We survey rivers, lakes and reservoirs from the bank, often where no crewed boat can launch. We need an uncrewed hydrographic survey boat, which our own crews will run and repair.

1. Volume: 150 boats a year.
2. Size afloat, over all fittings: at most 1.25 m long and 0.65 m wide. Draught at most 150 mm at full payload.
3. Mass: at most 20 kg with battery, profiler and satellite antenna. A handle on each side; either one alone must take 250 N.
4. Payload: 8 kg. Our usual instrument is an acoustic profiler, 168 mm across and 2.3 kg. Its faces reach 150 mm below its mounting plane and must look straight down into open water. It has four M5 threads in that plane and three M4 threads in its top, on a 48 mm circle.
5. Our satellite antenna is 128 mm across with a 5/8-11 thread. It must stand over the profiler, at least 200 mm above the deck.
6. Drive: 1,300 W in total from a 29.6 V battery, to suit our chargers. Six hours at 1.5 m/s, and 5 m/s at best. It must turn on the spot and go astern.
7. Fresh water with weed and shallows. No turning part may be within reach of fingers or ropes. The boat stands on its own bottom on a ramp.
8. Deck and hatches to IP65. One flooded compartment must not sink the boat, and leaks must be reported.
9. At the bank, the battery and the instrument come out without tools. A drive unit is changed with hand tools, without opening the hull.
10. Control from our 900 MHz shore station at 1 km.
11. The maker is a small plastics and metal workshop. It lays no fibre laminate and runs no hardened moulds.

The designer's answer:

## What the brief asks in numbers

Eight cells of 3.7 V and 25 Ah give 29.6 V and 740 Wh. Over six hours that is 123 W on average for drive and electronics. The cells alone weigh 8 x 0.475 = 3.8 kg, so the battery decides much of the layout. Cells of 40 Ah would give 197 W, but they weigh 8 x 0.76 = 6.1 kg and bring the boat to about 22.6 kg, 2.6 kg over the limit. The pack's fuse carries 80 A, 3.2 times the capacity in an hour, so the cells are rated at 4C.

For slamming and rough handling I take 3 g on everything carried. The other load cases are 80 N of payload and 250 N on one handle.

## Three bays round an open well

The hull is 1,050 x 550 mm over the fender. Bulkheads at 250 and 540 mm from the stern divide it into a drive and electronics bay, a well bay and a battery bay.

| Choice | Taken | Alternative | Why it loses |
|---|---|---|---|
| Instrument | well amidships | arm over the side | 80 N at 275 + 84 mm heels the boat with 29 N m |
| Drive | two bolt-on jets | open propellers | a 69 mm propeller 10 mm under the bottom hangs 32 mm below the jets' undersides, in reach of ropes |
| Motor | in the jet's duct | inboard, with a shaft through the hull | a shaft seal in the hull, and the boat must be opened to change a motor |
| Battery | forward | aft | moving its 4.9 kg from 745 to about 170 mm from the stern shifts the boat's centre of gravity some 140 mm aft |
| Shell | formed ASA | folded aluminium | 1.5 mm aluminium weighs 4.1 kg/m², 3 mm ASA about 3.2, and a fold can't make the round bow |

## The load path of the instrument

The well's bore is 177 mm, which leaves 4.5 mm round the profiler. Its tube stands in a collar on the bottom and carries a 5 mm flange under the deck recess. The payload therefore stands on the tube, not on the thinly drawn recess floor.

A 4 mm laminate bracket holds the profiler by its four M5 threads. At each aft screw its strip is 21 mm wide, less a 5.5 mm hole. With 20 N a screw and a 40.5 mm lever, the stress is 810 / (15.5 x 4² / 6) = 20 MPa, or 59 MPa at 3 g. The hole's edge sees about 1.7 times that, which is all of the roughly 100 MPa that phenolic sheet bears in bending. A 6 mm bracket would bring the 59 down to 26 MPa. Four hand knobs stand closer together aft than forward, so the bracket fits one way only.

The mast screws to the three M4 threads in the profiler's top and ends in a 5/8-11 stud for the antenna. It leans forward by 3 degrees, to stand upright when the boat runs bow-up.

## From motor torque to thrust

There is no gearbox and no rudder. Each jet has a 300 rpm/V motor, so its torque constant is 9.55 / 300 = 0.032 N m/A. The rated 0.6 N m takes 19 A and the 0.9 N m peak takes 28 A, within the controller's 30 A limit. At 7,400 rpm the motor needs 24.7 V against its own back voltage, which the battery covers until it is nearly flat.

I estimate 55 N a jet at rest and 30 N at 4.5 m/s. For 55 N, the 40 mm nozzle must pass water at √(55 / (1,000 x 0.00126)) = 6.6 m/s. One jet acts 161 mm off the centreline and turns the boat with 55 x 0.161 = 8.9 N m.

The three-blade impeller is 69.4 mm across in a 70 mm liner. Ahead thrust goes from the shaft's shoulder through the front bearing to a web in the cast body. The motor's torque stresses the shaft most at the impeller's flat: 16 x 900 / (π x 5.5³) = 28 MPa at peak torque.

The seals run on an 8 mm track, smaller than the 10 mm bearing seat, so assembly doesn't score it. They rub at 3.1 m/s. A grate with 6.5 mm holes keeps out fingers and any thicker rope. Against thinner rope it needs smaller holes. Astern, rope up to about 10 mm thick can pass between nozzle and tail cone, so the nozzle needs a grid of its own; the thinnest rope to be met sets the openings of both, and the loss of thrust and clogging by weed must be tested.

## Handles that carry the boat

Each hollow handle spans 301 mm between its bolts. At 250 N the moment is 18.8 N m. On a section 37 mm high and on average 23 mm wide, with 2 mm walls, that gives about 10 MPa. Fingers have 27 mm below the bar's middle.

## Pieces and processes

At 150 boats a year, plugs, cut sheet and castings suit better than moulds.

| Pieces | Material | Process | What it asks of the shape |
|---|---|---|---|
| Hull, deck | ASA | thermoformed, routed | leaning sides and round edges; 4 and 3 mm sheets thin to 3 and 2.3 mm |
| Bulkheads, stringers, shelf, tray | ABS | laser cut | flat, 3 mm; bonded in |
| Well tube | PVC | sawn | straight pipe |
| Well collar, handles, sensor head, electronics box, cradle | PA12 | sintered | openings that let the powder out |
| Jet body, intake, nozzle, impellers | aluminium A356 | investment cast, turned | all fits on one axis |
| Tail cone, bearing carrier | aluminium 6061-T6 | turned | round |
| Shaft | stainless 420 | turned, hardened, ground | seats step down in size |
| Fore hatch, aft cover | aluminium 5052-H32 | laser cut, coated | flat |
| Battery case, lid, cap | ABS V0 | formed or cut | 3 degrees of draft on the case |
| Bracket | phenolic laminate | routed | flat |

Motors, bearings, seals, cells, controllers, contactor, radios, aerials, plugs and fender are bought.

## Cables and cooling water

Each jet's lead runs outside, over the transom, to a plug on deck. Inside, power runs to port of the well and signals to starboard, through glands in both bulkheads. The two battery wires lie side by side so that their fields cancel, and the compass sits under the sensor head's roof.

A hose from each nozzle feeds a cold plate under its speed controller and drains at the transom.

## Assembly and repair

Ribs, well, bulkheads and shelf are bonded into the hull before the deck closes it. The electrics then go in through the 132 x 272 mm aft opening, and come out the same way.

To change a jet, the crew undoes one deck plug, one hose and four M4 screws. The battery lies under a hatch with three wing screws and is held by two buckled straps. Its cells stand on a 51 mm bed of firm foam, so that lid and grip lie close under the hatch. Its cradle accepts it one way round only.

## Check against the brief

| Need | Verdict |
|---|---|
| 150 a year | the chosen processes suit three boats a week; the shop's hours for each are to be worked out |
| Size | met: about 1,100 x 550 mm of 1,250 x 650, jet leads included |
| Draught 150 mm | estimated at 110 to 120 mm; to be tested |
| Mass 20 kg | **missed**: about 20.4 kg estimated with cables, before the changes listed at the end; to be weighed |
| Handle 250 N | the bar holds, with 10 of sintered PA12's 45 MPa or so; the bolts' pull on the pocket's 2.6 mm wall is to be worked out, and the pocket's bond tested |
| Payload 8 kg | not shown: at 3 g the bracket is too thin at its screw holes; the well's bonded joints are to be tested |
| Profiler's view | met: its lowest point is about 10 mm below the keel |
| Antenna height | met: about 270 mm above the deck, for 200 |
| 1,300 W, 29.6 V | **missed**: the motors are sold as 2 x 650 W, but their rated 19 A draws at most 2 x 19 x 29.6 = 1,125 W; at 0.6 N m and 7,400 rpm the two shafts give 930 W. Motors and leads must stand 22 A each |
| Six hours; 5 m/s | to be tested |
| Turning, astern | two reversible jets; thrust and controller cooling astern are to be tested |
| No rotor in reach of fingers | met: grate in front, 148 mm from the nozzle's mouth to the impeller behind |
| No rotor in reach of ropes | **missed**: rope under 6.5 mm passes the grate's holes and, astern, rope up to about 10 mm the open nozzle |
| Stands ashore | met: it rests on jets and forefoot, with the profiler about 9 mm off a flat ramp |
| IP65 | to be tested |
| One bay flooded | the other bays hold over 30 litres against about 26 kg; with the battery bay flooded their lift lies aft of it, so trim and covers under water are to be worked out, then tested |
| Leak reports | met: a sensor in each bay |
| Changes at the bank | met: battery and instrument by hand, a jet from outside with hand tools |
| Control at 1 km | to be tested |
| Maker's limits | met: no laminate laid, no hardened moulds |

The mass is the main weakness: formed ASA and aluminium covers are heavy. Against cells of 40 Ah, those of 25 Ah save 8 x 0.285 = 2.3 kg, and the foam under them takes back 0.1 kg. That makes 22.1 - 2.3 + 0.1 = 19.9 kg without cables. The battery wires weigh about 0.14 kg, the motor leads 0.19 kg and the other cables 0.17 kg, together 0.5 kg. The boat thus comes to 20.4 kg, 0.4 kg over the limit, and the jets' new grids, stronger motors and leads, stronger handles and a thicker bracket are still to be added. That weight must come off elsewhere, first at the covers and the shell, and the finished boat must be weighed. The 123 W hold only if the cells are run quite flat; a run at 1.5 m/s must show whether that lasts six hours. The lighter battery also lets the stern sit deeper than the heavier one would, so the draught is to be measured there. With the full payload of 8 kg in place of the 2.8 kg of profiler, mast and antenna, the boat weighs 20.4 - 2.8 + 8 = 25.6 kg, or 251 N, beyond one handle's 250 N. Two people must then lift it, or the battery travels apart. Someone will still try it alone, so each handle, the pocket's wall behind its bolts and the pocket's bond must be worked out for 3 g with the full boat, 25.6 x 9.81 x 3 = 753 N, and proved at that load. The jets have no anode, so the boat is for fresh water only. A jet must leave its tunnel before its intake comes off. There is no bilge pump; the bays drain ashore by plugs.

The model that follows doesn't yet contain these points, and all five hold up its release:

- a mass within 20 kg, with cables and the four changes below
- handles fit for the loaded boat
- jets closed to rope, at the grate and at the nozzle
- motors and leads for the full 1,300 W
- a thicker bracket

design.py (build123d, millimetres) builds the pieces and their assembly, and ends with product, the parts list, where each made piece names the folder of its shop programs. Its other words: bodies: what moves as one, the first standing still; joins: how the copies of a body hold; joints: a tree, each at 0 in the pose drawn; flexible: thin and springy; cables: drawn only; order: each copy with the way it comes from, and how far; show: about six seconds of the product at work; carries: the load of its use; yearly: how many are made in a year; spec: the ratings, loads, sizes and flows of such a product; drives: what moves each axis; tools: tool points with their payload; balances: it walks, flies, swims or balances. Part 1 of 4:

FILE: design.py
"""Uncrewed hydrographic survey boat, 1.05 m, with two water jets and a through well."""

import functools
import math

from build123d import *

# x runs forward from the stern fender and y to port; the jets' undersides lie on z = 0.

LENGTH, BEAM, SHEER = 1050, 550, 156  # the sheer is the bonded seam
PLAN = [(0, 266), (200, 273), (400, BEAM / 2), (560, 267), (700, 248), (840, 212), (950, 156), (1020, 84), (LENGTH, 0)]  # x, half-breadth over the fender
FENDER_H, FENDER_W, FENDER_R, STERN_R = 20, 17, 8, 24
FLANGE_IN, SHELL_IN, CORNER_R = 5, 18, 12  # the flange's edge and the shell's foot lie so far inside the fender's outline
HULL_WALL, DECK_WALL = 3, 2.3  # sheets of 4 and 3 after drawing
HULL_LEAN, DECK_LEAN = (8, 16, 3), (25, 44, 46)  # degrees from upright at sides, bow and stern
DEADRISE, KEEL_AFT, KEEL_R, CHINE_R = 7.5, 26, 30, 10
BOTTOM = [(0, KEEL_AFT, DEADRISE), (280, KEEL_AFT, DEADRISE), (400, 22, 9.5), (580, 12, 14), (740, 6, 21), (860, 4, 29), (905, 6, 32),
          (938, 19, 33), (978, 66, 30), (1018, 112, 24), (1060, 140, 14)]  # x, height of the keel, deadrise
DECK, SHOULDER_R = 240, 10
EDGE_R = 7.5  # the least that the sheet is drawn over
AFT_BREAK, AFT_SLOPE, BOW_BREAK, BOW_SLOPE = 320, 6, 905, 7  # where the deck starts to fall, and by how many degrees
WELL_X, WELL_BORE, WELL_WALL = 392, 177, 3
RECESS_L, RECESS_W, RECESS_R, RECESS_FLOOR, RECESS_DRAFT = 250, 240, 22, 162, 4
WELL_LAP, COLLAR_SEAT, COLLAR_SOCKET, WELL_FLANGE_T = 15, 44, 12, 5  # the tube stands in a collar on the bottom and carries a flange under the recess
BOND = 0.15  # least glue line of the bonded pieces; the adhesive fills gaps and is run into a fillet

# ---- Hatches
RIM = [(622, 170), (770, 156), (853, 128), (898, 64)]  # the fore hatch's raised rim
RIM_TOP, RIM_W, RIM_DRAFT, LEDGE, LEDGE_DRAFT = 260, 18, 10, 254, 25
RIM_R, RIM_BLEND = (50, 70), 3  # its aft corners leave room for the pockets' lips; the others; the blend at its foot
HATCHWAY_ROOM = 6  # all round the battery
HATCH_T = 3
HATCH_FOAM, HATCH_SET, HATCH_BAND, HATCH_PAD, HATCH_SPACER = 6, 4, 7, 18, 14  # its sponge gasket is squeezed down to the spacers
GASKET_T, GASKET_SET, COVER_SPACER, SEAL_WASHER = 3, 2, 7, 1  # the same for aft cover and electronics box
WINGS = [(664, 131), (664, -131), (866, 0)]
WING_L, WING_THREAD, WING_NECK, WING_WASHER, CLIP_T = 16, 5.5, 4, 1.2, 0.7  # a clip on its neck keeps each wing screw in the hatch
COVER_X, COVER_L, COVER_W, COVER_T, COVER_LAND, FRAME_T = 168, 160, 300, 2, 14, 4
COVER_SCREWS = [(i * (COVER_L - COVER_LAND) / 2, j * (COVER_W - COVER_LAND - 4) / 2) for i in (-1, 1) for j in (-1, -0.5, 0, 0.5, 1)]
DECK_NUT_D, DECK_NUT_L, DECK_NUT_BARREL, DECK_NUT_T, BACKING_D = 20, 16, 8.5, 2, 42

# ---- Handles, lamps and deck fittings
POCKET_AFT, POCKET_FORE, POCKET_BACK, POCKET_FLOOR, POCKET_R = 306, 647, 170, 176, 14
POCKET_WALL, POCKET_IN, POCKET_LIP, POCKET_EDGE_R, POCKET_BACK_R, LIP_R = 2.6, 25, 5, 3, 6, 12
POCKET_TILT, POCKET_DRAFT = 30, 4  # it is drawn off its plug up and outboard
HANDLE = [(0, 177, 1), (26, 177, 1), (44, 181, 0.75), (64, 192, 0.25), (100, 200, 0), (171, 203, 0), (240, 199, 0), (275, 191, 0.25), (297, 180, 0.75), (315, 177, 1), (341, 177, 1)]  # from the pocket's aft end: underside, how far its back reaches to the wall
HANDLE_IN, HANDLE_BOLTS, HANDLE_BOLT_Z, HANDLE_GRIP = 72, (POCKET_AFT + 20, POCKET_FORE - 20), (197, 221), 24
HANDLE_WALL, HANDLE_PLAY, HANDLE_BACK_R, HANDLE_BED = 2, 2.5, 5, 0.1  # its ends are bedded in a film of sealant
LAMP = [(749, 219), (850, 221), (874, 231), (745, 232)]  # side view of the lens
LAMP_PROUD, LED_X, LED_Z, LED_D = 3, 800, 226, 8
PANEL_W, PANEL_LOW, PANEL_HIGH, PANEL_PROUD = 70, 203, 224, 1.6
RAKE = 3  # mast and whip lean forward, to stand upright at survey trim
WHIP_AT, WHIP_PAD_D = (152, -192, 229), 34
PLUG_AT, SWITCH_AT, VENT_AT, SPARE_AT = (108, 190), (197, -195), (174, -160), (150, 192)
WHIP_BACKING, WHIP_PAD_H = (130, 43), 14  # one plate behind plug, whip and switch
GARBOARDS, BUSH_HOLE = [(48, 16), (268, 16)], 16.2  # flat drain plugs beside the keel, at the foot of the transom and of the aft bulkhead

# ---- Instrument, bracket, mast and sensor head
BRACKET_T, BRACKET_AFT, BRACKET_FORE, BRACKET_W, BRACKET_GAP, SLOT_L, SLOT_W = 4, 106, 108, 206, 98, 116, 24
SLOT_AT = 82
KNOBS = [(x, side * y) for x, y in ((-88, 76), (88, SLOT_AT)) for side in (-1, 1)]  # closer together aft, so that the bracket fits one way round only
PROFILER_SCREWS = [(x, side * y) for x, y in ((-25, 61), (25, 57)) for side in (-1, 1)]  # and so does the profiler
PROFILER_D, PROFILER_FACE, PROFILER_TOP, PROFILER_NECK, BEAM_TILT, BEAM_R, BEAM_D = 168, 12, 232, 94, 17, 50, 50
FOOT_D, FOOT_T, FOOT_BOSS, FOOT_H, FOOT_PCD, FOOT_SOCKET = 60, 4, 34, 28, 48, 18
MAST_D, MAST_WALL, MAST_L, MAST_TIE_AT = 16, 1.5, 250, 105
STUD_D, STUD_PITCH, STUD_L, COLLAR_D, COLLAR_H, SPIGOT_L = 15.875, 2.309, 15, 20, 15, 20  # survey thread 5/8 inch, 11 threads an inch
ANTENNA_D, ANTENNA_H, ANTENNA_LEAD = 128, 60, -33
HEAD_X, HEAD_L, HEAD_W, HEAD_H, HEAD_WALL, HEAD_FLOOR, HEAD_LEAN = 572, 96, 100, 80, 2, 3, 1
EYE_X, EYE_Z, EYE_D = 31, 53, 36
HEAD_PLUG_Y, HEAD_PLUG_Z, AERIAL_AT = 22, 40, (30, 30)
HEAD_SCREWS, HOOD_SCREW_X, HOOD_SCREW_Z, HEAD_GLAND_X = [(0, 32), (0, -32)], 28, 7, 26
COMPASS_AT, COMPASS_W, COMPASS_H, TNC_D = (-24, 0), 28, 9, 12.7  # the compass lies under the hood's roof, far from the drive current

# ---- Jets, in their own frame: z forward along the axis, y toward the hull
JET_Y, JET_SINK, TUNNEL_R = 160, 8, 41  # the axis lies JET_SINK under the bottom
JET_R, DUCT_R, SPIGOT_R, SPIGOT_H = 39, 35, 37, 3
EXIT, EXIT_R, EXIT_WALL, CONE_START, ROOF_WALL = -12, 20, 3.5, 38, 3
PAD_T, PAD_SET = 2, 1.7  # the lugs' rubber pads, free and squeezed
BODY_AFT, BODY_FORE, JET_TIP, TIP_RISE, ROOF_SLOPE, GRATE_SLOPE = 58, 132, 225, 5, 28, 34
LUG_OUT, LUG_LOW, LUG_TOP, LUG_SCREW_X, LUG_SCREWS = 58, -4, JET_SINK - PAD_SET, 52, (78, 112)
EAR_X, EAR_Y, EAR_R, EAR_T = 45, 1, 5, 5
GRATE_T, GRATE_HOLE, GRATE_PITCH, GRATE_SCREWS = 1.5, 6.5, 7.7, [(31, 34), (-31, 34), (0, 65)]  # across, and down the slope from the tip
BOSS_W, BOSS_TOP, LEAD_Z, LEAD_D = 17, 38, 11, 9
POD_R, POD_AFT, POD_NOSE, NOSE_R, VANES, VANE_T = 22, 34, 135, 15, 5, 3
TAIL_D, TAIL_END, TAIL_TIP, TAIL_R, TAIL_SCREW_Z, TAIL_SCREWS = 39, 52, 12, 24, 38.5, (30, 150, 270)
LAND_D, RAMP, RING_Z, RING_W, RING_BORE, RING_CORD = 37, (41.5, 45), 48.5, 2.2, 34.5, 1.5  # the O-ring passes the screws' holes untouched, and is squeezed on the ramp beyond them
CHAMBER_D, CHAMBER_MOUTH, CHAMBER_Z, LEAD_SLANT, LEAD_SEAL = 24, 31, 34, 45, (11, 15)  # the tail cone's hollow holds the lead's plugs and slack
CARRIER_END, PHASE_R, PHASE_D, PHASE_L = 60, 11.5, 5, 16  # the motor's three plugs stand through the rear bearing's carrier
MOTOR_D, MOTOR_AFT, MOTOR_L, STACK_L, ROTOR_D, ROTOR_BORE = 36, 61, 46, 36, 19, 10
FRONT_BEARING, REAR_BEARING, BEARING_Z, WEB_T, WEB_D, SHOULDER_D = (10, 19, 5), (6, 13, 5), 110, 3, 17, 12  # both bearings come out through the stator
TRACK_D, SEAL_D, SEAL_W, GREASE, SHIM = 8, 22, 7, 2, (6, 12, 1)  # the seals' hardened track passes the front bearing untouched
# At its rated 0.6 N m a jet turns about 7400 rpm and pushes about 30 N at 4.5 m/s, and about 55 N at rest.
HUB_AFT, HUB_L, HUB_BORE, BLADE_R, BLADES, BLADE_PITCH, BLADE_WRAP, BLADE_T = 136, 24, 6, 34.7, 3, 30, 96, 3
SHAFT_END, THREAD_L, FLAT_Z, FLAT_L, FLAT_DEPTH = 169, 10, 146, 10, 0.5
CAST_R = 1  # in the castings' inside corners
SEAT_FIT, JOURNAL_FIT, END_FLOAT = 0.01, 0.006, 0.3  # front seat N6 and rear seat H7, journals k5; the rear outer ring slides
BUSH_D, BUSH_L, BUSH_FLANGE, BOOT_H = 13, 11, 1.5, 14  # where the lead leaves the nozzle
NUT_BAR_W, NUT_BAR_H, NUT_BAR_L, INSERT_D, INSERT_L = 12, 15, 56, 5, 8
INLET_AT, OUTLET_AT = (200, 108), (212, 134)  # cooling water through the transom: y, z

# ---- Inside
PANEL_T, AFT_BULKHEAD, FORE_BULKHEAD = 3, 250, 540
DUCT_Y, DUCT_Z, POWER_Z, BREATHER_Y = 125, (126, 149, 172), 140, 90  # glands in the bulkheads: power to port, signals to starboard; and a membrane vent
FORE_BUNG, LEAK_AT = (0, 31), (-28, 37)  # in the fore bulkhead (y, z), reached through the hatch: the fore bay's drain plug and the middle bay's water sensor
PROBES_AT = [(70, -24), (625, -18)]  # water probes (x, y): aft of the shelf, and aft of the battery's tray
FOAM_W, FOAM_H, FOAM_Y, FOAM_Z = 75, 85, 182, 124
STRINGER_Y, BILGE_Y, RIB_H, BOW_FRAME = 70, 150, 25, 840
BATTERY_X, TRAY_Z, TRAY_W, TRAY_R, STRAP_Y, STRAP_W = 745, 54, 196, 44, 38, 25
CELL_T, CELL_W, CELL_H, CELL_BED, CELLS, STACK_X, SWELL = 15, 180, 82, 51, 8, -9, 12  # the cells stand on edge on a bed of foam, one behind the other; the stack swells forward in its life
TAB_Y, TAB_W, TAB_H, TAB_T, LUG_D = 46, 36, 24, 0.3, 7
LINK_T, LINK_H, LINK_FLOOR, LINK_SLANT, LINK_R = 0.3, 16, 5, 60, 2
CASE_L, CASE_W, CASE_H, CASE_R, CASE_WALL, CASE_FLOOR, CASE_DRAFT = 162, 208, 162, (16, 24), 2, 2.2, 3  # rounder forward than aft, so that it seats one way round only
FLANGE_R = (28, 44)  # the flange's corners, aft and forward, follow the hatch's rim
CASE_FLANGE, CASE_FRAME_T, PACK_FOAM, PACK_SET, PACK_PILOT = 10, 6, 2, 1.4, 2.3
PACK_SCREWS = [*((i * (CASE_L + CASE_FLANGE + 1) / 2, y) for i in (-1, 1) for y in (-68, 0, 68)), *((x, j * (CASE_W + CASE_FLANGE + 1) / 2) for j in (-1, 1) for x in (-38, 24))]
CRADLE_WALL, CRADLE_PLAY, CRADLE_H, FLARE_W, FLARE_H = 2, 0.5, 16, 10, 14
CAP_T, PACK_PINCH, SWELL_MITRE, TOP_PAD = 2, 1, 20, (48, 14, 31)  # the pads round the stack are thicker than their gaps by the pinch
TOP_PADS = [(STACK_X + SWELL / 2, j * 73) for j in (-1, 1)]
SOCKET_AT, SOCKET_FLAT, SOCKET_REAR, TERMINAL_L, PACK_VENT_AT, GRIP_X = (-44, 86), 9.2, 23, 16, (-44, -86), 58
FUSE_AT, FUSE_SIZE, BMS_X, BMS_SIZE, BALANCE_X, BALANCE_PLUG = (24, 89), (52, 16, 15), 8, (100, 48, 14), 26, (26, 7, 6)
LID_STUDS = [(i * GRIP_X, 0) for i in (-1, 1)]  # for the grip
# All that stands on the shelf lies under the aft opening, with its screws.
SHELF_AFT, SHELF_W, SHELF_Z, BEARER_Y, HAND_HOLE = 96, 280, 92, 90, (58, 130)
PLATE_AT, PLATE_L, PLATE_W, PLATE_T, PORT_Y, PASSAGE_L, PLATE_SCREW_X = (132, 104), 60, 56, 10, 14, 42, 26
BOX_X, BOX_Y, BOX_L, BOX_W, BOX_H, BOX_WALL, BUFFER_H = 178, -12, 104, 120, 54, 2.5, 10
BUFFERS = [(i * 38, j * 24) for i in (-1, 1) for j in (-1, 1)]
LID_SCREWS = [(i * (BOX_L / 2 - 7), j * (BOX_W / 2 - 7)) for i in (-1, 1) for j in (-1, 1)]
LID_T, LID_BOSS, LID_POST = 2, 13, 6
BOARD_L, BOARD_W, BOARD_T, BOARD_R, BOARD_AT, BOARD_Z, PLUG_IN, PLUG_PITCH = 76, 84, 1.6, 3, (4, 3), 19, 6, 18
BOARD_HOLES = [(i * (BOARD_L / 2 - 4), j * (BOARD_W / 2 - 4)) for i in (-1, 1) for j in (-1, 1)]
BOX_GLAND_Z, AFT_GLANDS, SIDE_GLANDS, RADIO_AT = 39, (-30, -8, 14, 36), (-24, 0, 24), (0, -8)
CONTACTOR_AT, BUS_AT, POWER_SCREW_X = (194, 72), (194, 114), 27

UP, DOWN = (Align.CENTER, Align.CENTER, Align.MIN), (Align.CENTER, Align.CENTER, Align.MAX)
SIDES = (1, -1)  # port, starboard
PITCH = {3: 0.5, 4: 0.7, 5: 0.8, 6: 1}
CLEAR = {3: 3.4, 4: 4.5, 5: 5.5}
POCKET_PROUD = POCKET_WALL + BOND
POCKET_LEAN = (DECK - POCKET_FLOOR) / 2 * math.tan(math.radians(POCKET_DRAFT))
POCKET_SILL = POCKET_FLOOR - POCKET_WALL - BOND
SHELF_TOP = SHELF_Z + PANEL_T
CASE_Z = TRAY_Z + PANEL_T
CELL_Z = CASE_FLOOR + CELL_BED
STACK_TOP, STACK_LENGTH = CELL_Z + CELL_H, CELLS * CELL_T
LID_TOP = CASE_Z + CASE_H + PACK_SET + PANEL_T
WELL_R = WELL_BORE / 2 + WELL_WALL
WELL_TOP = RECESS_FLOOR - DECK_WALL - BOND
STACK_END = MOTOR_AFT + (MOTOR_L + STACK_L) / 2
HATCH_Z = LEDGE + HATCH_SET
LINK_W, LINK_Z = CELL_T - TAB_T, STACK_TOP + TAB_H - LINK_H
HEADROOM = CASE_H + PACK_SET - STACK_TOP - CAP_T  # between the cells' cap and the lid
BOX_Z = SHELF_TOP + BUFFER_H


# ---- Tools of the trade
def tan(degrees):
    return math.tan(math.radians(degrees))


def sec(degrees):
    return 1 / math.cos(math.radians(degrees))


def both(half):
    """A closed outline, anticlockwise, from its port half."""
    return [*((x, -y) for x, y in half if y), *reversed(half)]


def through(rows, x):
    """The row at x, on curves through the given rows that never overshoot them."""
    k = max(i for i in range(len(rows) - 1) if rows[i][0] <= max(x, 0))
    step, row = rows[k + 1][0] - rows[k][0], []
    t = (x - rows[k][0]) / step
    for i in range(1, len(rows[0])):
        rates = [(b[i] - a[i]) / (b[0] - a[0]) for a, b in zip(rows, rows[1:])]
        slopes = [rates[0], *(2 * p * q / (p + q) if p * q > 0 else 0 for p, q in zip(rates, rates[1:])), rates[-1]]
        row.append((1 - t) ** 2 * ((1 + 2 * t) * rows[k][i] + t * step * slopes[k]) + t * t * ((3 - 2 * t) * rows[k + 1][i] + (t - 1) * step * slopes[k + 1]))
    return row


def creases(shape, angle=12):
    """The edges where two faces meet at more than the angle."""
    sides = {}
    for face in shape.faces():
        for edge in face.edges():
            sides.setdefault(edge, []).append(face)
    return ShapeList(e for e, f in sides.items() if len(f) == 2 and f[0].normal_at(e @ 0.5).get_angle(f[1].normal_at(e @ 0.5)) > angle)


def turned(*profile):
    """A round body about z from its profile of (radius, z); a third number rounds that corner."""
    with BuildPart() as part:
        with BuildSketch(Plane.XZ):
            add(rounded([(*corner, 0)[:3] for corner in profile]))
        revolve(axis=Axis.Z)
    return part.part


def rounded(corners):
    """A sketch from corners (x, y, radius)."""
    with BuildSketch() as sketch:
        Polygon(*(c[:2] for c in corners), align=None)
        for x, y, radius in corners:
            if radius:
                fillet(sketch.vertices().sort_by_distance((x, y, 0))[0], radius)
    return sketch.sketch


def hole(place, d, depth, **more):
    """A drilled hole that starts at the place and runs against its z."""
    return dict(at=tuple(place.position), along=tuple(-Plane(place).z_dir), d=d, depth=depth, **more)


def tapped(place, size, thread, depth=None):
    return hole(place, size - PITCH[size], depth or thread + 3 * PITCH[size], tap=size, tap_depth=thread)


def drills(holes):
    """What the drills, taps and countersinks take away."""
    bodies = []
    for h in holes:
        r, wide, long = h["d"] / 2, h.get("tap", h["d"]) / 2, h.get("tap_depth", h["depth"] / 2)
        mouth = [(h["countersink"] / 2, 1), (h["countersink"] / 2, 0), (wide, wide - h["countersink"] / 2)] if "countersink" in h else [(wide, 1)]
        step = [(wide, -long), (r, -long)] if wide > r else []
        bodies.append(Plane(h["at"], z_dir=-Vector(h["along"])) * turned((0, 1), *mouth, *step, (r, -h["depth"]), (0, -h["depth"] - r / tan(59))))
    return bodies


def facing(at, way):
    return Plane(at, z_dir=way).location


def behind(place, wall):
    """The far side of a wall, looking away from it."""
    return place * Pos(0, 0, -wall) * Rot(180, 0, 0)


# ---- The lines of hull and deck
@functools.cache
def plan_curve():
    return Edge.make_spline([Vector(x, y) for x, y in reversed([*((x, -y) for x, y in PLAN[:-1]), *reversed(PLAN)])])


def drawn_in(u, side, bow):
    """The point at u of the fender's plan, drawn in by so much at the sides and the bow."""
    at, along = plan_curve() @ u, plan_curve() % u
    return at + Vector(along.Y, -along.X) * side - Vector(bow - side, 0) * (at.X / LENGTH) ** 12


def station(x, side, bow):
    """The same on the port side, where it passes x."""
    low, high = 0, 0.5
    for _ in range(30):
        u = (low + high) / 2
        low, high = (u, high) if drawn_in(u, side, bow).X < x else (low, u)
    return drawn_in(low, side, bow)


def insets(leans, height, depth):
    return [SHELL_IN + height * tan(a) + depth * sec(a) for a in leans]


def half_breadth(x, z, depth=0):
    """Of the hull below the sheer and of the deck above it, depth under the outer skin."""
    return station(x, *insets(DECK_LEAN if z > SHEER else HULL_LEAN, abs(z - SHEER), depth)[:2]).Y


def outline(side, bow, stern, corner, z=0):
    with BuildSketch() as plan:
        with BuildLine():
            curve = Spline(*(drawn_in(k / 48, side, bow) for k in range(49)))
            Line(curve @ 1, curve @ 0)
        make_face()
        split(bisect_by=Plane.YZ.offset(stern))
        fillet(plan.vertices().sort_by(Axis.X)[:2], corner)
    return Pos(0, 0, z) * plan.face()


def inset(by, z=0):
    return outline(by, by, by, max(STERN_R - by, 5), z)


def topsides(leans, rise, depth):
    """A shell's sides from the sheer up, or down, by rise."""
    rings = [outline(*insets(leans, h, depth), CORNER_R - depth, SHEER + math.copysign(1, rise) * h) for h in (-5, abs(rise))]
    return Solid.make_loft([ring.outer_wire() for ring in rings], ruled=True)


def bottom_z(x, y, depth=0):
    """Height of the bottom's flank, depth under the outer skin."""
    def z(at):
        keel, deadrise = through(BOTTOM, at)
        return keel + abs(y) * tan(deadrise)
    return z(x) + depth * math.hypot(1, tan(through(BOTTOM, x)[1]), z(x + 0.5) - z(x - 0.5))


def bottom_place(x, y, depth=0):
    """On the bottom's flank, looking into the hull."""
    z = lambda dx, dy: bottom_z(x + dx, y + dy, depth)
    return facing((x, y, z(0, 0)), (z(-0.5, 0) - z(0.5, 0), z(0, -0.5) - z(0, 0.5), 1))


def bottom(depth):
    """All that lies above the V bottom."""
    sections, half = [], BEAM / 2
    for x in range(0, BOTTOM[-1][0] + 1, 20):
        keel = bottom_z(x, 0, depth)
        slope = (bottom_z(x, half / 2, depth) - keel) / (half / 2)
        y = (KEEL_R - depth) * slope / math.hypot(1, slope)
        arc = [(x, -y, keel + y * slope), (x, 0, keel + (KEEL_R - depth) * (math.hypot(1, slope) - 1)), (x, y, keel + y * slope)]
        frame = [arc[2], (x, half, keel + half * slope), (x, half, 2 * SHEER), (x, -half, 2 * SHEER), (x, -half, keel + half * slope), arc[0]]
        sections.append(Wire([Edge.make_three_point_arc(*arc), *(Edge.make_line(a, b) for a, b in zip(frame, frame[1:]))]))
    return Solid.make_loft(sections)


def jet_place(side):
    up = Vector(0, -side * tan(DEADRISE), 1).normalized()
    return Plane(Vector(0, side * JET_Y, KEEL_AFT + JET_Y * tan(DEADRISE)) - up * JET_SINK, x_dir=up.cross(Vector(1, 0, 0)), z_dir=(1, 0, 0)).location


def roof_plane(lift):
    """The slope that closes the intake's top, lift above it."""
    return Plane((0, TIP_RISE, JET_TIP), x_dir=(1, 0, 0), z_dir=(0, 1, tan(ROOF_SLOPE))).offset(lift)


def tunnel(depth):
    with BuildPart() as part:
        with BuildSketch(Plane.XY.offset(EXIT)):
            Circle(TUNNEL_R + depth)
            split(bisect_by=Plane.XZ.offset(TUNNEL_R / 2), keep=Keep.BOTTOM)
        extrude(amount=JET_TIP + 100)
        split(bisect_by=roof_plane(5 + depth), keep=Keep.BOTTOM)
        fillet(part.edges().filter_by(GeomType.ELLIPSE), 7 + depth)
    return part.part


@functools.cache
def hull_body(depth):
    """The hull as one solid, depth under its outer skin."""
    with BuildPart() as part:
        add(topsides(HULL_LEAN, -SHEER, depth))
        add(bottom(depth), mode=Mode.INTERSECT)
        fillet([e for e in creases(part.part) if e.center().Z < SHEER], CHINE_R - depth)
        add([jet_place(side) * tunnel(depth) for side in SIDES], mode=Mode.SUBTRACT)
        fillet([e for e in creases(part.part) if e.center().Z < SHEER], EDGE_R - depth)
    return part.part


def aft_place(x, y=0, lift=0):
    """On the sloping aft deck."""
    return Plane((x, y, DECK - (AFT_BREAK - x) * tan(AFT_SLOPE)), x_dir=(1, 0, tan(AFT_SLOPE)), z_dir=(-tan(AFT_SLOPE), 0, 1)).offset(lift).location


def side_place(x, z, side):
    """On the deck's sloping side."""
    y = half_breadth(x, z)
    return facing((x, side * y, z), (y - half_breadth(x + 1, z), side, y - half_breadth(x, z + 1)))


def transom_place(y, z):
    return facing((insets(HULL_LEAN, SHEER - z, 0)[2], y, z), (-1, 0, -tan(HULL_LEAN[2])))


@functools.cache
def deck_dome(depth):
    """The deck's sides and top, depth under the outer skin."""
    top = DECK - depth
    with BuildPart() as part:
        with BuildSketch(Plane.XZ) as profile:
            Polygon((0, 0), (LENGTH, 0), (LENGTH, DECK - depth * sec(BOW_SLOPE) - (LENGTH - BOW_BREAK) * tan(BOW_SLOPE)), (BOW_BREAK - depth * tan(BOW_SLOPE / 2), top),
                    (AFT_BREAK + depth * tan(AFT_SLOPE / 2), top), (0, DECK - depth * sec(AFT_SLOPE) - AFT_BREAK * tan(AFT_SLOPE)), align=None)
            fillet(profile.vertices().group_by(Axis.Y)[-1], 80 - depth)
        extrude(amount=BEAM, both=True)
        add(topsides(DECK_LEAN, DECK + 10 - SHEER, depth), mode=Mode.INTERSECT)
        fillet([e for e in creases(part.part) if e.center().Z > SHEER], SHOULDER_R - depth)
    return part.part


def rim_outline(by):
    with BuildSketch() as rim:
        add(rounded([(x, y, RIM_R[x > RIM[0][0]]) for x, y in both(RIM)]))
        offset(amount=-by)
    return rim.sketch


def raked(at):
    return Pos(at) * Rot(0, RAKE, 0)


def whip_pad(depth):
    with BuildPart() as pad:
        with BuildSketch(Plane(raked(WHIP_AT)).offset(-depth)):
            Circle(WHIP_PAD_D / 2 - depth * tan(35))
        extrude(amount=-WHIP_PAD_H, taper=-20)
        fillet(pad.edges().filter_by(GeomType.CIRCLE).sort_by(Axis.Z)[-1], EDGE_R - depth)
    return pad.part


@functools.cache
def deck_body(depth):
    """The deck as one solid with its hatch rim, recess and aerial pad, depth under the outer skin."""
    with BuildPart() as rim:
        foot = DECK - 10
        with BuildSketch(Plane.XY.offset(foot)):
            add(rim_outline((foot - DECK) * tan(RIM_DRAFT) + depth * sec(RIM_DRAFT)))
        extrude(amount=RIM_TOP - depth - foot, taper=RIM_DRAFT)
        with BuildSketch(Plane.XY.offset(LEDGE - depth)):
            add(rim_outline(RIM_W - depth * tan(45 - LEDGE_DRAFT / 2)))
        extrude(amount=10, taper=-LEDGE_DRAFT, mode=Mode.SUBTRACT)
        fillet(rim.edges().group_by(Axis.Z)[-1], EDGE_R - depth)
    with BuildPart() as recess:
        narrower = (DECK - RECESS_FLOOR + depth) * tan(RECESS_DRAFT) - depth
        with BuildSketch(Plane.XY.offset(RECESS_FLOOR - depth)), Locations((WELL_X, 0)):
            RectangleRounded(RECESS_L - 2 * narrower, RECESS_W - 2 * narrower, RECESS_R - narrower)
        extrude(amount=100, taper=-RECESS_DRAFT)
        fillet(recess.edges().group_by(Axis.Z)[0], 5 + depth)
    with BuildPart() as part:
        add(deck_dome(depth))
        add(recess.part, mode=Mode.SUBTRACT)
        fillet([e for e in creases(part.part) if e.center().Z > SHEER], EDGE_R - depth)
        add(rim.part)
        fillet([e for e in creases(part.part) if e.center().X > RIM[0][0] - 1 and DECK - SHOULDER_R < e.center().Z < DECK + 1], RIM_BLEND + depth)
        add(whip_pad(depth))
    return part.part


def shell(body, wall, way):
    """A formed skin with its bonding flange, above (1) or below (-1) the sheer."""
    with BuildPart() as part:
        add(body(0))
        split(bisect_by=Plane.XY.offset(SHEER + way * wall / 2), keep=Keep.TOP if way > 0 else Keep.BOTTOM)
        extrude(inset(FLANGE_IN, SHEER), amount=wall, dir=(0, 0, way))
        flange = next(f for f in part.faces() if abs(f.center().Z - SHEER - way * wall) < 0.01)
        fillet(flange.inner_wires()[0].edges(), 2.3)
        add(body(wall), mode=Mode.SUBTRACT)
    return part.part


# ---- Hull, deck and what is bonded to them
def well_opening(r):
    return Pos(WELL_X, 0) * Face(Wire.make_circle(r))


def bottom_opening():
    """Takes the collar's lip."""
    return well_opening(WELL_R + 2 * BOND)


def recess_opening():
    """The deck comes down flat on the tube's end and its flange."""
    return well_opening(WELL_BORE / 2 + 1)


def pack_outline(grow, radii=CASE_R):
    """The battery case's mouth, grown all round."""
    return rounded([(x, y, radii[x > 0] + grow) for x, y in both([(i * (CASE_L / 2 + grow), CASE_W / 2 + grow) for i in (-1, 1)])])


def flange_outline(grow=0):
    return pack_outline(CASE_FLANGE + grow, [r - CASE_FLANGE for r in FLANGE_R])


def hatchway():
    return Pos(BATTERY_X, 0) * flange_outline(HATCHWAY_ROOM)


def cover_opening():
    """Seen from above."""
    with BuildSketch() as sketch, Locations((COVER_X, 0)):
        RectangleRounded(COVER_L - 2 * COVER_LAND, COVER_W - 2 * COVER_LAND, 10)
    return sketch.sketch


def pocket_outline(side):
    """The cut-out for a handle pocket, seen from above."""
    aft, fore, back = POCKET_AFT - POCKET_LEAN - POCKET_PROUD, POCKET_FORE + POCKET_LEAN + POCKET_PROUD, POCKET_BACK - POCKET_PROUD
    edge = [(x, side * station(x, POCKET_IN, POCKET_IN).Y) for x in (aft, (aft + fore) / 2, fore)]
    with BuildSketch() as sketch:
        with BuildLine():
            ThreePointArc(*edge)
            Polyline(edge[2], (fore, side * back), (aft, side * back), edge[0])
        make_face()
        fillet(sketch.vertices().sort_by(lambda v: abs(v.Y))[2:], 12)
        fillet(sketch.vertices().sort_by(lambda v: abs(v.Y))[:2], POCKET_BACK_R + POCKET_PROUD)
    return sketch.sketch


def lug_places(side, y):
    return [jet_place(side) * facing((i * LUG_SCREW_X, y, z), (0, -1, 0)) for i in SIDES for z in LUG_SCREWS]


def transom_places(at):
    return [transom_place(side * at[0], at[1]) for side in SIDES]


def garboard_places():
    return [behind(bottom_place(*at), 0) for at in GARBOARDS]


def hull_holes():
    return [*(hole(p, CLEAR[4], HULL_WALL + 1) for side in SIDES for p in lug_places(side, JET_SINK)),
            *(hole(p, 8.2, HULL_WALL + 1) for at in (INLET_AT, OUTLET_AT) for p in transom_places(at)), *(hole(p, BUSH_HOLE, HULL_WALL + 1) for p in garboard_places())]


def deck_nut_places():
    """On the deck's upper side, over each bonded nut: hatch, bracket, sensor head."""
    return [*(Pos(x, y, LEDGE) for x, y in WINGS), *(Pos(WELL_X + x, y, RECESS_FLOOR) for x, y in KNOBS), *(Pos(HEAD_X + x, y, DECK) for x, y in HEAD_SCREWS)]


def panel_place():
    z = (PANEL_LOW + PANEL_HIGH) / 2
    return facing((LENGTH - insets(DECK_LEAN, z - SHEER, 0)[1], 0, z), (1, 0, tan(DECK_LEAN[1])))


def deck_holes():
    sizes = [*((p, CLEAR[5]) for p in deck_nut_places()), *((aft_place(COVER_X) * Pos(at), CLEAR[4]) for at in COVER_SCREWS),
             *((aft_place(PLUG_AT[0], side * PLUG_AT[1]), 20.5) for side in SIDES), *((side_place(LED_X, LED_Z, side), LED_D + 0.1) for side in SIDES),
             (raked(WHIP_AT), 16.2), (aft_place(*SWITCH_AT), 16.2), (aft_place(*SPARE_AT), 16.2), (aft_place(*VENT_AT), 12.2),
             (Pos(HEAD_X + HEAD_GLAND_X, 0, DECK), 12.2), (panel_place(), 12.2)]
    return [hole(p, d, DECK_WALL + 1) for p, d in sizes]


def make_hull():
    with BuildPart() as part:
        add(shell(hull_body, HULL_WALL, -1))
        extrude(bottom_opening(), amount=SHEER, mode=Mode.SUBTRACT)
        add(drills(hull_holes()), mode=Mode.SUBTRACT)
    return part.part


def make_deck():
    with BuildPart() as part:
        add(shell(deck_body, DECK_WALL, 1))
        for opening in (recess_opening(), hatchway(), cover_opening(), *(Pos(0, 0, POCKET_SILL) * pocket_outline(side) for side in SIDES)):
            extrude(opening, amount=RIM_TOP + 1, dir=(0, 0, 1), mode=Mode.SUBTRACT)
        add(drills(deck_holes()), mode=Mode.SUBTRACT)
    return part.part


def make_fender():
    with BuildPart() as part:
        extrude(inset(0, SHEER), amount=FENDER_H / 2, both=True)
        fillet(creases(part.part), FENDER_R)
        extrude(inset(FENDER_W, SHEER), amount=FENDER_H, both=True, mode=Mode.SUBTRACT)
        extrude(inset(FLANGE_IN - BOND, SHEER - HULL_WALL), amount=HULL_WALL + DECK_WALL, dir=(0, 0, 1), mode=Mode.SUBTRACT)
    return part.part


def make_well_tube():
    with BuildPart() as part, Locations((0, 0, COLLAR_SEAT)):
        Cylinder(WELL_R, WELL_TOP - COLLAR_SEAT, align=UP)
        Cylinder(WELL_BORE / 2, WELL_TOP - COLLAR_SEAT, align=UP, mode=Mode.SUBTRACT)
    return part.part


def make_well_collar():
    """Its lip fills the hole in the bottom, its flange laps the bottom inside, and the tube stands on the shoulder of its socket."""
    bore, socket, top = WELL_BORE / 2, WELL_R + BOND, COLLAR_SEAT + COLLAR_SOCKET
    skin = lambda depth: Pos(-WELL_X, 0, 0) * bottom(depth)
    with BuildPart() as lip:
        add(turned((bore, 0), (WELL_R, 0), (WELL_R, COLLAR_SEAT), (bore, COLLAR_SEAT)))
        add(skin(0), mode=Mode.INTERSECT)
    with BuildPart() as part:
        add(turned((WELL_R, 0), (WELL_R + WELL_LAP, 0), (WELL_R + WELL_LAP, top), (WELL_R, top)))
        add(skin(HULL_WALL + BOND + PANEL_T), mode=Mode.SUBTRACT)
        add(turned((bore + 1, 0), (socket + 2, 0), (socket + 2, top), (socket + 0.8, top), (socket, top - 0.8), (socket, COLLAR_SEAT), (bore + 1, COLLAR_SEAT)))
        add(skin(HULL_WALL + BOND), mode=Mode.INTERSECT)
        add(lip.part)
    return part.part


def make_well_flange():
    """Laps the recess's floor, and takes the bracket's nuts: the payload stands on the tube, not on the thinly drawn floor."""
    with BuildPart() as part:
        with BuildSketch() as sketch:
            Circle(WELL_R + WELL_LAP)
            for x, y in KNOBS:
                with Locations((0.85 * x, 0.85 * y)):
                    SlotCenterToCenter(0.3 * math.hypot(x, y), 2 * WELL_LAP, rotation=math.degrees(math.atan2(y, x)))
            fillet([v for v in sketch.vertices() if abs(math.hypot(v.X, v.Y) - WELL_R - WELL_LAP) < 0.01 and abs(v.Y) > 1], 12)
            Circle(WELL_R + BOND, mode=Mode.SUBTRACT)
            with Locations(*KNOBS):
                Circle(CLEAR[5] / 2, mode=Mode.SUBTRACT)
        extrude(amount=WELL_FLANGE_T)
    return part.part


def bulkhead(x, pockets, bushes=()):
    """Lies flat: its x is the boat's y, its y the boat's z."""
    faces = (x, x + PANEL_T)
    width = lambda z: min(half_breadth(at, z, (DECK_WALL if z > SHEER else HULL_WALL) + BOND) for at in faces)
    floor = lambda y: max(bottom_z(at, y, HULL_WALL + BOND) for at in faces)
    chine = floor(width(floor(width(SHEER))))
    top = DECK - DECK_WALL - BOND - max(AFT_BREAK - x, 0) * tan(AFT_SLOPE)
    notch_y, notch_z = POCKET_BACK - POCKET_WALL - BOND, POCKET_SILL
    upper = [(width(notch_z), notch_z, 0), (notch_y, notch_z, POCKET_BACK_R + POCKET_PROUD), (notch_y, top, 0)] if pockets else [(width(top), top, SHOULDER_R - DECK_WALL - BOND)]
    half = [(width(chine), chine, CHINE_R - HULL_WALL - BOND), (width(SHEER), SHEER, 0), *upper]
    with BuildPart() as part:
        with BuildSketch():
            add(rounded([(0, floor(0), KEEL_R), *half, *((-y, z, r) for y, z, r in reversed(half))]))
            with Locations(*((-DUCT_Y, z) for z in DUCT_Z), (BREATHER_Y, DUCT_Z[1])):
                Circle(12.2 / 2, mode=Mode.SUBTRACT)
            with Locations((DUCT_Y, POWER_Z)):
                Circle(20.5 / 2, mode=Mode.SUBTRACT)
            for at in bushes:
                with Locations(at):
                    Circle(BUSH_HOLE / 2, mode=Mode.SUBTRACT)
        extrude(amount=PANEL_T)
    return part.part


def make_aft_bulkhead():
    return bulkhead(AFT_BULKHEAD, False)


def make_fore_bulkhead():
    return bulkhead(FORE_BULKHEAD, True, (FORE_BUNG, LEAK_AT))


def stringer(aft, fore, y, top):
    """Lies flat: its y is the boat's z. top: its upper edge, from fore to aft."""
    edge = [(x, bottom_z(x, y + PANEL_T / 2, HULL_WALL + BOND)) for x in (aft + (fore - aft) * k / 8 for k in range(9))]
    with BuildPart() as part:
        with BuildSketch():
            with BuildLine():
                Spline(*edge)
                Polyline(edge[-1], *top, edge[0])
            make_face()
            with Locations(edge[1]):
                Circle(8, mode=Mode.SUBTRACT)  # limber hole
        extrude(amount=PANEL_T)
    return part.part


def make_stringer():
    """Carries the battery's tray."""
    aft, step = FORE_BULKHEAD + PANEL_T, BATTERY_X - CASE_L / 2 - CASE_FLANGE - 1
    return stringer(aft, BOW_FRAME, STRINGER_Y, [(BOW_FRAME, TRAY_Z), (step, TRAY_Z), (step - 20, TRAY_Z + 14), (aft, TRAY_Z + 14)])


def bilge_stringer(aft, fore):
    """Halves the bottom's span between keel and chine."""
    return stringer(aft, fore, BILGE_Y, [(x, round(bottom_z(x, BILGE_Y, HULL_WALL)) + RIB_H) for x in (fore, aft)])


def make_middle_bilge_stringer():
    return bilge_stringer(AFT_BULKHEAD + PANEL_T, FORE_BULKHEAD)


def make_fore_bilge_stringer():
    return bilge_stringer(FORE_BULKHEAD + PANEL_T, BOW_FRAME)


def make_bow_frame():
    """Lies flat like a bulkhead. It ends the stringers, where the bow slams."""
    floor = lambda y: bottom_z(BOW_FRAME + PANEL_T, y, HULL_WALL + BOND)
    y = BILGE_Y + 20
    with BuildPart() as part:
        with BuildSketch():
            add(rounded([(0, floor(0), KEEL_R), (y, floor(y), 0), (y, floor(y) + RIB_H, 5), (0, floor(0) + 2 * RIB_H, 100), (-y, floor(y) + RIB_H, 5), (-y, floor(y), 0)]))
            with Locations((0, floor(0) + 4)):
                Circle(10, mode=Mode.SUBTRACT)  # limber hole
        extrude(amount=PANEL_T)
    return part.part


def make_bearer():
    low = bottom_z(SHELF_AFT, BEARER_Y + PANEL_T / 2, HULL_WALL + BOND)
    with BuildPart() as part:
        with BuildSketch():
            Polygon((SHELF_AFT, low), (AFT_BULKHEAD, low), (AFT_BULKHEAD, SHELF_Z), (SHELF_AFT, SHELF_Z), align=None)
            with Locations(((SHELF_AFT + AFT_BULKHEAD) / 2, (low + SHELF_Z) / 2)), GridLocations(72, 0, 2, 1):
                SlotOverall(56, 24, mode=Mode.SUBTRACT)
        extrude(amount=PANEL_T)
    return part.part


def make_buoyancy_block():
    with BuildPart() as part:
        Box(FORE_BULKHEAD - AFT_BULKHEAD - PANEL_T, FOAM_W, FOAM_H)
    return part.part


def deck_nut_holes():
    return [tapped(Pos(0, 0, 0), 5, 10.5, 13)]


def deck_nut_profile():
    flange, barrel = DECK_NUT_D / 2, DECK_NUT_BARREL / 2
    return [(0, -DECK_NUT_L), (barrel - 0.5, -DECK_NUT_L), (barrel, 0.5 - DECK_NUT_L), (barrel, -DECK_NUT_T), (flange, -DECK_NUT_T), (flange, 0), (0, 0)]


def make_deck_nut():
    """Blind, so that no water gets in along the screw; brass, in which a wet stainless screw doesn't seize."""
    with BuildPart() as part:
        add(turned(*deck_nut_profile()))
        add(drills(deck_nut_holes()), mode=Mode.SUBTRACT)
    return part.part


def insert_places():
    return [Pos(0, z - sum(LUG_SCREWS) / 2, 0) for z in LUG_SCREWS]


def nut_bar_holes():
    return [hole(p, INSERT_D, INSERT_L + 3) for p in insert_places()]


def make_nut_bar():
    """Of the hull's kind of plastic, so that it grows with it and the cement fuses the two. Its brass inserts are blind."""
    with BuildPart() as part:
        Box(NUT_BAR_W, NUT_BAR_L, NUT_BAR_H, align=DOWN)
        add(drills(nut_bar_holes()), mode=Mode.SUBTRACT)
    return part.part


def make_socket_backing():
    """Stiffens the deck under a jet's plug."""
    with BuildPart() as part:
        Cylinder(BACKING_D / 2, PANEL_T, align=UP)
        Hole(20.5 / 2)
    return part.part


def make_whip_backing():
    """Fills the whip's pad from below, and spreads its moment as far as the plug and the switch."""
    with BuildPart() as part:
        with BuildSketch(Plane(aft_place(*WHIP_AT[:2], -DECK_WALL))):
            RectangleRounded(*WHIP_BACKING, 12)
        extrude(amount=-PANEL_T)
        add(whip_pad(DECK_WALL + BOND))
        add(drills([hole(raked(WHIP_AT), 16.5, 2 * WHIP_PAD_H), hole(aft_place(*SWITCH_AT), 16.5, 10), hole(aft_place(PLUG_AT[0], -PLUG_AT[1]), 20.5, 10)]), mode=Mode.SUBTRACT)
    return part.part


# ---- Hatches
def make_fore_hatch():
    with BuildPart() as part:
        with BuildSketch():
            add(rim_outline(RIM_W + 0.5))
            with Locations(*WINGS):
                Circle(CLEAR[5] / 2 + 0.5, mode=Mode.SUBTRACT)
        extrude(amount=HATCH_T)
    return part.part


def make_hatch_gasket():
    """A band along the rim, which also closes round each screw's spacer."""
    with BuildSketch() as opening:
        add(rim_outline(RIM_W + 0.5 + HATCH_BAND))
        with Locations(*WINGS):
            Circle(HATCH_PAD, mode=Mode.SUBTRACT)
        add(hatchway())
    with BuildPart() as part:
        with BuildSketch():
            add(rim_outline(RIM_W + 0.5))
            add(opening.sketch, mode=Mode.SUBTRACT)
            with Locations(*WINGS):
                Circle(HATCH_SPACER / 2 + 0.3, mode=Mode.SUBTRACT)
        extrude(amount=HATCH_FOAM)
    return part.part


def cover_plate(thickness, opening, screw_hole):
    with BuildPart() as part:
        with BuildSketch():
            RectangleRounded(COVER_L, COVER_W, 12)
            if opening:
                RectangleRounded(COVER_L - 2 * COVER_LAND, COVER_W - 2 * COVER_LAND, 10, mode=Mode.SUBTRACT)
            with Locations(*COVER_SCREWS):
                Circle(screw_hole / 2, mode=Mode.SUBTRACT)
        extrude(amount=thickness)
    return part.part


def make_aft_cover():
    return cover_plate(COVER_T, False, CLEAR[4])


def make_cover_gasket():
    return cover_plate(GASKET_T, True, COVER_SPACER)


def make_cover_frame():
    return cover_plate(FRAME_T, True, 4)


# ---- Handles, lamps and bow panel
def pocket_room(side, grow):
    """The pocket's hollow, grown all round."""
    aft, fore, floor, top = POCKET_AFT - grow, POCKET_FORE + grow, POCKET_FLOOR - grow, 2 * DECK - POCKET_FLOOR
    with BuildPart() as part:
        with BuildSketch(Plane.XZ.offset(-side * (POCKET_BACK - grow))):
            add(rounded([(aft + POCKET_LEAN, floor, POCKET_R + grow), (fore - POCKET_LEAN, floor, POCKET_R + grow), (fore + 3 * POCKET_LEAN, top, 0), (aft - 3 * POCKET_LEAN, top, 0)]))
        extrude(amount=120, dir=(0, side, 0))
        fillet([e for e in part.faces().sort_by(Axis.Y)[0 if side > 0 else -1].edges() if e.center().Z < top - 1], POCKET_BACK_R + grow)
    return part.part


def handle_bolt_places(side, y):
    return [facing((x, side * y, z), (0, side, 0)) for x in HANDLE_BOLTS for z in HANDLE_BOLT_Z]


def pocket_holes(side):
    return [hole(p, CLEAR[5], POCKET_WALL + 1) for p in handle_bolt_places(side, POCKET_BACK)]


def pocket_plane(side):
    """Square to the way in which the pocket is drawn."""
    return Plane(Rot(-side * POCKET_TILT, 0, 0))


def pocket_edge(side):
    """The outline of its lip, seen that way."""
    lip = POCKET_WALL + POCKET_LIP
    aft, fore, low = POCKET_AFT - POCKET_LEAN - lip, POCKET_FORE + POCKET_LEAN + lip, POCKET_FLOOR - lip
    seen = lambda x, y, z: tuple(pocket_plane(side).to_local_coords(Vector(x, side * y, z)))[:2]
    edge = [seen(x, half_breadth(x, low), low) for x in (aft, (aft + fore) / 2, fore)]
    with BuildSketch() as sketch:
        with BuildLine():
            ThreePointArc(*edge)
            Polyline(edge[2], *(seen(x, POCKET_BACK - lip, DECK) for x in (fore, aft)), edge[0])
        make_face()
        corners = sketch.vertices().sort_by(lambda v: side * v.Y)
        fillet(corners[:2], LIP_R)
        fillet(sketch.vertices().sort_by(lambda v: side * v.Y).filter_by(lambda v: min((v - c).center().length for c in corners[2:]) < 0.01), POCKET_R + 4)
    return sketch.sketch


@functools.cache
def pocket_body(side, depth):
    """The deck with the pocket in it, as one solid, depth under the pocket's skin."""
    with BuildPart() as part:
        add(deck_dome(depth - POCKET_PROUD))
        add(pocket_room(-1, depth), mode=Mode.SUBTRACT)
        fillet([e for e in creases(part.part) if e.center().Z > POCKET_SILL - 1 and POCKET_AFT - 20 < e.center().X < POCKET_FORE + 20], POCKET_EDGE_R - depth)
        if side > 0:
            mirror(about=Plane.XZ, mode=Mode.REPLACE)
    return part.part


def pocket(side):
    """A formed tray with a lip that lies on the deck."""
    with BuildPart() as part:
        extrude(pocket_plane(side) * pocket_edge(side), amount=2 * DECK, dir=pocket_plane(side).z_dir)
        add(pocket_body(side, 0), mode=Mode.INTERSECT)
        add([pocket_body(side, POCKET_WALL), *drills(pocket_holes(side))], mode=Mode.SUBTRACT)
    return part.part


def make_port_pocket():
    return pocket(1)


def make_starboard_pocket():
    return pocket(-1)

def handle_section(along, side, depth):
    x, (low, reach) = POCKET_AFT + along, through(HANDLE, along)
    low, top = low + depth, DECK - depth
    back = (POCKET_BACK - HANDLE_BACK_R - 1) * reach + station(x, HANDLE_IN, HANDLE_IN).Y * (1 - reach) + depth
    corners = [(back, low, HANDLE_BACK_R - depth), *((half_breadth(x, z, depth + 0.5), z, 7 - depth) for z in (low, top)), (back, top, HANDLE_BACK_R - depth)]
    return Plane.YZ.offset(x) * rounded([(side * y, z, r) for y, z, r in corners]).face().outer_wire()


def handle_body(side, depth):
    """The handle as one solid, depth under its skin."""
    length = POCKET_FORE - POCKET_AFT
    with BuildPart() as part:
        with BuildSketch(Plane((POCKET_AFT + length / 2, side * (POCKET_BACK + HANDLE_BED + depth), POCKET_FLOOR + depth + 50), x_dir=(1, 0, 0), z_dir=(0, side, 0))):
            RectangleRounded(length - 2 * (HANDLE_PLAY + depth), 100, POCKET_R + 3 - depth)
        extrude(amount=100)
        chamfer(part.faces().sort_by(Axis.Y)[0 if side > 0 else -1].edges(), 6 - depth / 2)
        add(Solid.make_loft([handle_section(length * k / 24, side, depth) for k in range(25)]), mode=Mode.INTERSECT)
    return part.part


def handle(side):
    """A closed hollow bar with a boss for each bolt. A hole in each end's underside lets out powder and water."""
    bolts = handle_bolt_places(side, POCKET_BACK + HANDLE_GRIP)
    with BuildPart() as hollow:
        add(handle_body(side, HANDLE_WALL))
        add([p * turned((0, -HANDLE_GRIP), (5.5, -HANDLE_GRIP), (5.5, -5), (7, -3), (7, 60), (0, 60)) for p in bolts], mode=Mode.SUBTRACT)
    with BuildPart() as part:
        add(handle_body(side, 0))
        add(hollow.part, mode=Mode.SUBTRACT)
        add([p * turned((0, -HANDLE_GRIP - 1), (CLEAR[5] / 2, -HANDLE_GRIP - 1), (CLEAR[5] / 2, 0), (5, 0), (5, 60), (0, 60)) for p in bolts], mode=Mode.SUBTRACT)
        with Locations(*((x, side * (POCKET_BACK + HANDLE_GRIP), POCKET_FLOOR) for x in HANDLE_BOLTS)):
            Cylinder(4, 8, align=UP, mode=Mode.SUBTRACT)
    return part.part


def make_port_handle():
    return handle(1)


def make_starboard_handle():
    return handle(-1)


def lens(side):
    with BuildPart() as part:
        with BuildSketch(Plane.XZ):
            add(rounded([(x, z, 2) for x, z in LAMP]))
        extrude(amount=-side * BEAM)
        add(deck_dome(-LAMP_PROUD), mode=Mode.INTERSECT)
        add(deck_dome(-BOND), mode=Mode.SUBTRACT)
    return part.part


def make_port_lens():
    return lens(1)


def make_starboard_lens():
    return lens(-1)


def make_bow_panel():
    """Blanks the port for an optional forward sensor."""
    with BuildPart() as part:
        with BuildSketch(Plane.YZ.offset(BOW_BREAK)), Locations((0, (PANEL_LOW + PANEL_HIGH) / 2)):
            RectangleRounded(PANEL_W, PANEL_HIGH - PANEL_LOW, 3)
        extrude(amount=LENGTH - BOW_BREAK)
        add(deck_dome(-PANEL_PROUD), mode=Mode.INTERSECT)
        add(deck_dome(-BOND), mode=Mode.SUBTRACT)
    return part.part


# ---- Bracket, mast and sensor head
def make_bracket():
    y, gap = BRACKET_W / 2, BRACKET_GAP / 2
    with BuildPart() as part:
        with BuildSketch():
            add(rounded([(-BRACKET_AFT, gap, 26), (gap + 1, gap, gap - 1), (gap + 1, -gap, gap - 1), (-BRACKET_AFT, -gap, 26), (-BRACKET_AFT, -y, 20), (BRACKET_FORE, -y, 20), (BRACKET_FORE, y, 20), (-BRACKET_AFT, y, 20)]))
            with Locations(*((0, side * SLOT_AT) for side in SIDES)):
                SlotOverall(SLOT_L, SLOT_W, mode=Mode.SUBTRACT)
            with Locations((SLOT_AT, 0)):
                SlotOverall(SLOT_L, SLOT_W, rotation=90, mode=Mode.SUBTRACT)
            with Locations(*KNOBS, *PROFILER_SCREWS):
                Circle(CLEAR[5] / 2, mode=Mode.SUBTRACT)
        extrude(amount=BRACKET_T)
    return part.part


def foot_screw_places(z):
    return [Rot(0, 0, 60 + 120 * k) * Pos(FOOT_PCD / 2, 0, z) for k in range(3)]


def mast_seat():
    """On the foot: where the mast's lower end stands."""
    return raked((0, 0, FOOT_H)) * Pos(0, 0, -FOOT_SOCKET)


def mast_screw_place(r):
    return mast_seat() * facing((0, r, FOOT_SOCKET / 2), (0, 1, 0))


def mast_foot_holes():
    return [*(hole(p, CLEAR[4], FOOT_T + 1) for p in foot_screw_places(FOOT_T)), hole(raked((0, 0, FOOT_H)), MAST_D + 0.1, FOOT_SOCKET),
            tapped(mast_screw_place(FOOT_BOSS / 2), 5, 11, 13)]


def mast_foot_profile():
    return [(0, 0), (FOOT_D / 2, 0), (FOOT_D / 2, FOOT_T - 1), (FOOT_D / 2 - 1, FOOT_T), (FOOT_BOSS / 2, FOOT_T), (FOOT_BOSS / 2, FOOT_H - 2), (FOOT_BOSS / 2 - 2, FOOT_H), (0, FOOT_H)]


def make_mast_foot():
    with BuildPart() as part:
        add(turned(*mast_foot_profile()))
        add(drills(mast_foot_holes()), mode=Mode.SUBTRACT)
    return part.part


def make_mast():
    with BuildPart() as part:
        Cylinder(MAST_D / 2, MAST_L, align=UP)
        Hole(MAST_D / 2 - MAST_WALL)
    return part.part


def mast_stud_profile():
    spigot, top = MAST_D / 2 - MAST_WALL - 0.05, COLLAR_H + STUD_L
    return [(0, -SPIGOT_L), (spigot - 0.5, -SPIGOT_L), (spigot, 0.5 - SPIGOT_L), (spigot, 0), (MAST_D / 2, 0), (COLLAR_D / 2, 4), (COLLAR_D / 2, COLLAR_H),
            (STUD_D / 2 - 1.6, COLLAR_H), (STUD_D / 2 - 1.6, COLLAR_H + 4), (STUD_D / 2, COLLAR_H + 4), (STUD_D / 2, top - 1.5), (STUD_D / 2 - 1.5, top), (0, top)]


def make_mast_stud():
    with BuildPart() as part:
        add(turned(*mast_stud_profile()))
    return part.part


def hood_place(way, along, z, depth=0):
    """On the hood's leaning wall that faces the way (x, y), depth under its skin."""
    half = (HEAD_L if way[0] else HEAD_W) / 2 - z * tan(HEAD_LEAN)
    at = (way[0] * half, along, z) if way[0] else (along, way[1] * half, z)
    return Plane(at, x_dir=(-way[0] * tan(HEAD_LEAN), -way[1] * tan(HEAD_LEAN), 1), z_dir=(*way, tan(HEAD_LEAN))).offset(-depth).location


def hood_screw_places(depth=0):
    return [hood_place((0, side), i * HOOD_SCREW_X, HOOD_SCREW_Z, depth) for i in SIDES for side in SIDES]


def eye_places():
    return [hood_place((0, -1), i * EYE_X, EYE_Z) for i in SIDES]


def head_plug_places():
    return [hood_place((1, 0), side * HEAD_PLUG_Y, HEAD_PLUG_Z) for side in SIDES]


def hood_body(depth, height):
    with BuildPart() as part:
        with BuildSketch():
            RectangleRounded(HEAD_L - 2 * depth, HEAD_W - 2 * depth, 10 - depth)
        extrude(amount=height, taper=HEAD_LEAN)
    return part.part


def make_head_base():
    depth = HEAD_WALL + 0.2
    with BuildPart() as part:
        add(hood_body(depth, 2 * HOOD_SCREW_Z))
        add(Pos(0, 0, HEAD_FLOOR) * hood_body(depth + HEAD_WALL, 2 * HOOD_SCREW_Z), mode=Mode.SUBTRACT)
        with Locations(*hood_screw_places(depth)):
            Cylinder(4.5, 9, align=DOWN)
            Hole(1.15, 10)
        with Locations(*HEAD_SCREWS):
            Hole(CLEAR[5] / 2, HEAD_FLOOR + 1)
        with Locations((HEAD_GLAND_X, 0)):
            Hole(12, HEAD_FLOOR + 1)
    return part.part


def hood_skin(depth):
    with BuildPart() as part:
        add(hood_body(depth, HEAD_H - depth))
        fillet(part.edges().group_by(Axis.Z)[-1], 7.5 - depth)
    return part.part


def hood_holes():
    profiler, antenna = head_plug_places()
    sizes = ((hood_screw_places(), CLEAR[3]), ([*eye_places(), profiler], 12.3), ([antenna], TNC_D + 0.3), ([Pos(*AERIAL_AT, HEAD_H)], 6.6))
    return [hole(p, d, HEAD_WALL + 1) for places, d in sizes for p in places]


def make_head_hood():
    with BuildPart() as part:
        add(hood_skin(0))
        add([hood_skin(HEAD_WALL), *drills(hood_holes())], mode=Mode.SUBTRACT)
        with BuildSketch(Plane.XY.offset(HEAD_H - HEAD_WALL)), Locations(COMPASS_AT):  # this frame lines the compass up with the keel
            RectangleRounded(COMPASS_W + 3.6, COMPASS_W + 3.6, 4)
            RectangleRounded(COMPASS_W + 0.6, COMPASS_W + 0.6, 2.5, mode=Mode.SUBTRACT)
        extrude(amount=-3)
    return part.part


# ---- Jets
def ear_places(z, way):
    return [facing((i * EAR_X, EAR_Y, z), (0, 0, way)) for i in SIDES]


def ears():
    with BuildSketch() as sketch:
        with Locations((0, EAR_Y)):
            SlotCenterToCenter(2 * EAR_X, 2 * EAR_R)
        Circle(JET_R - 1, mode=Mode.SUBTRACT)
    return sketch.sketch


def tail_screw_places(r):
    return [Rot(0, 0, a) * facing((r, 0, TAIL_SCREW_Z), (1, 0, 0)) for a in TAIL_SCREWS]
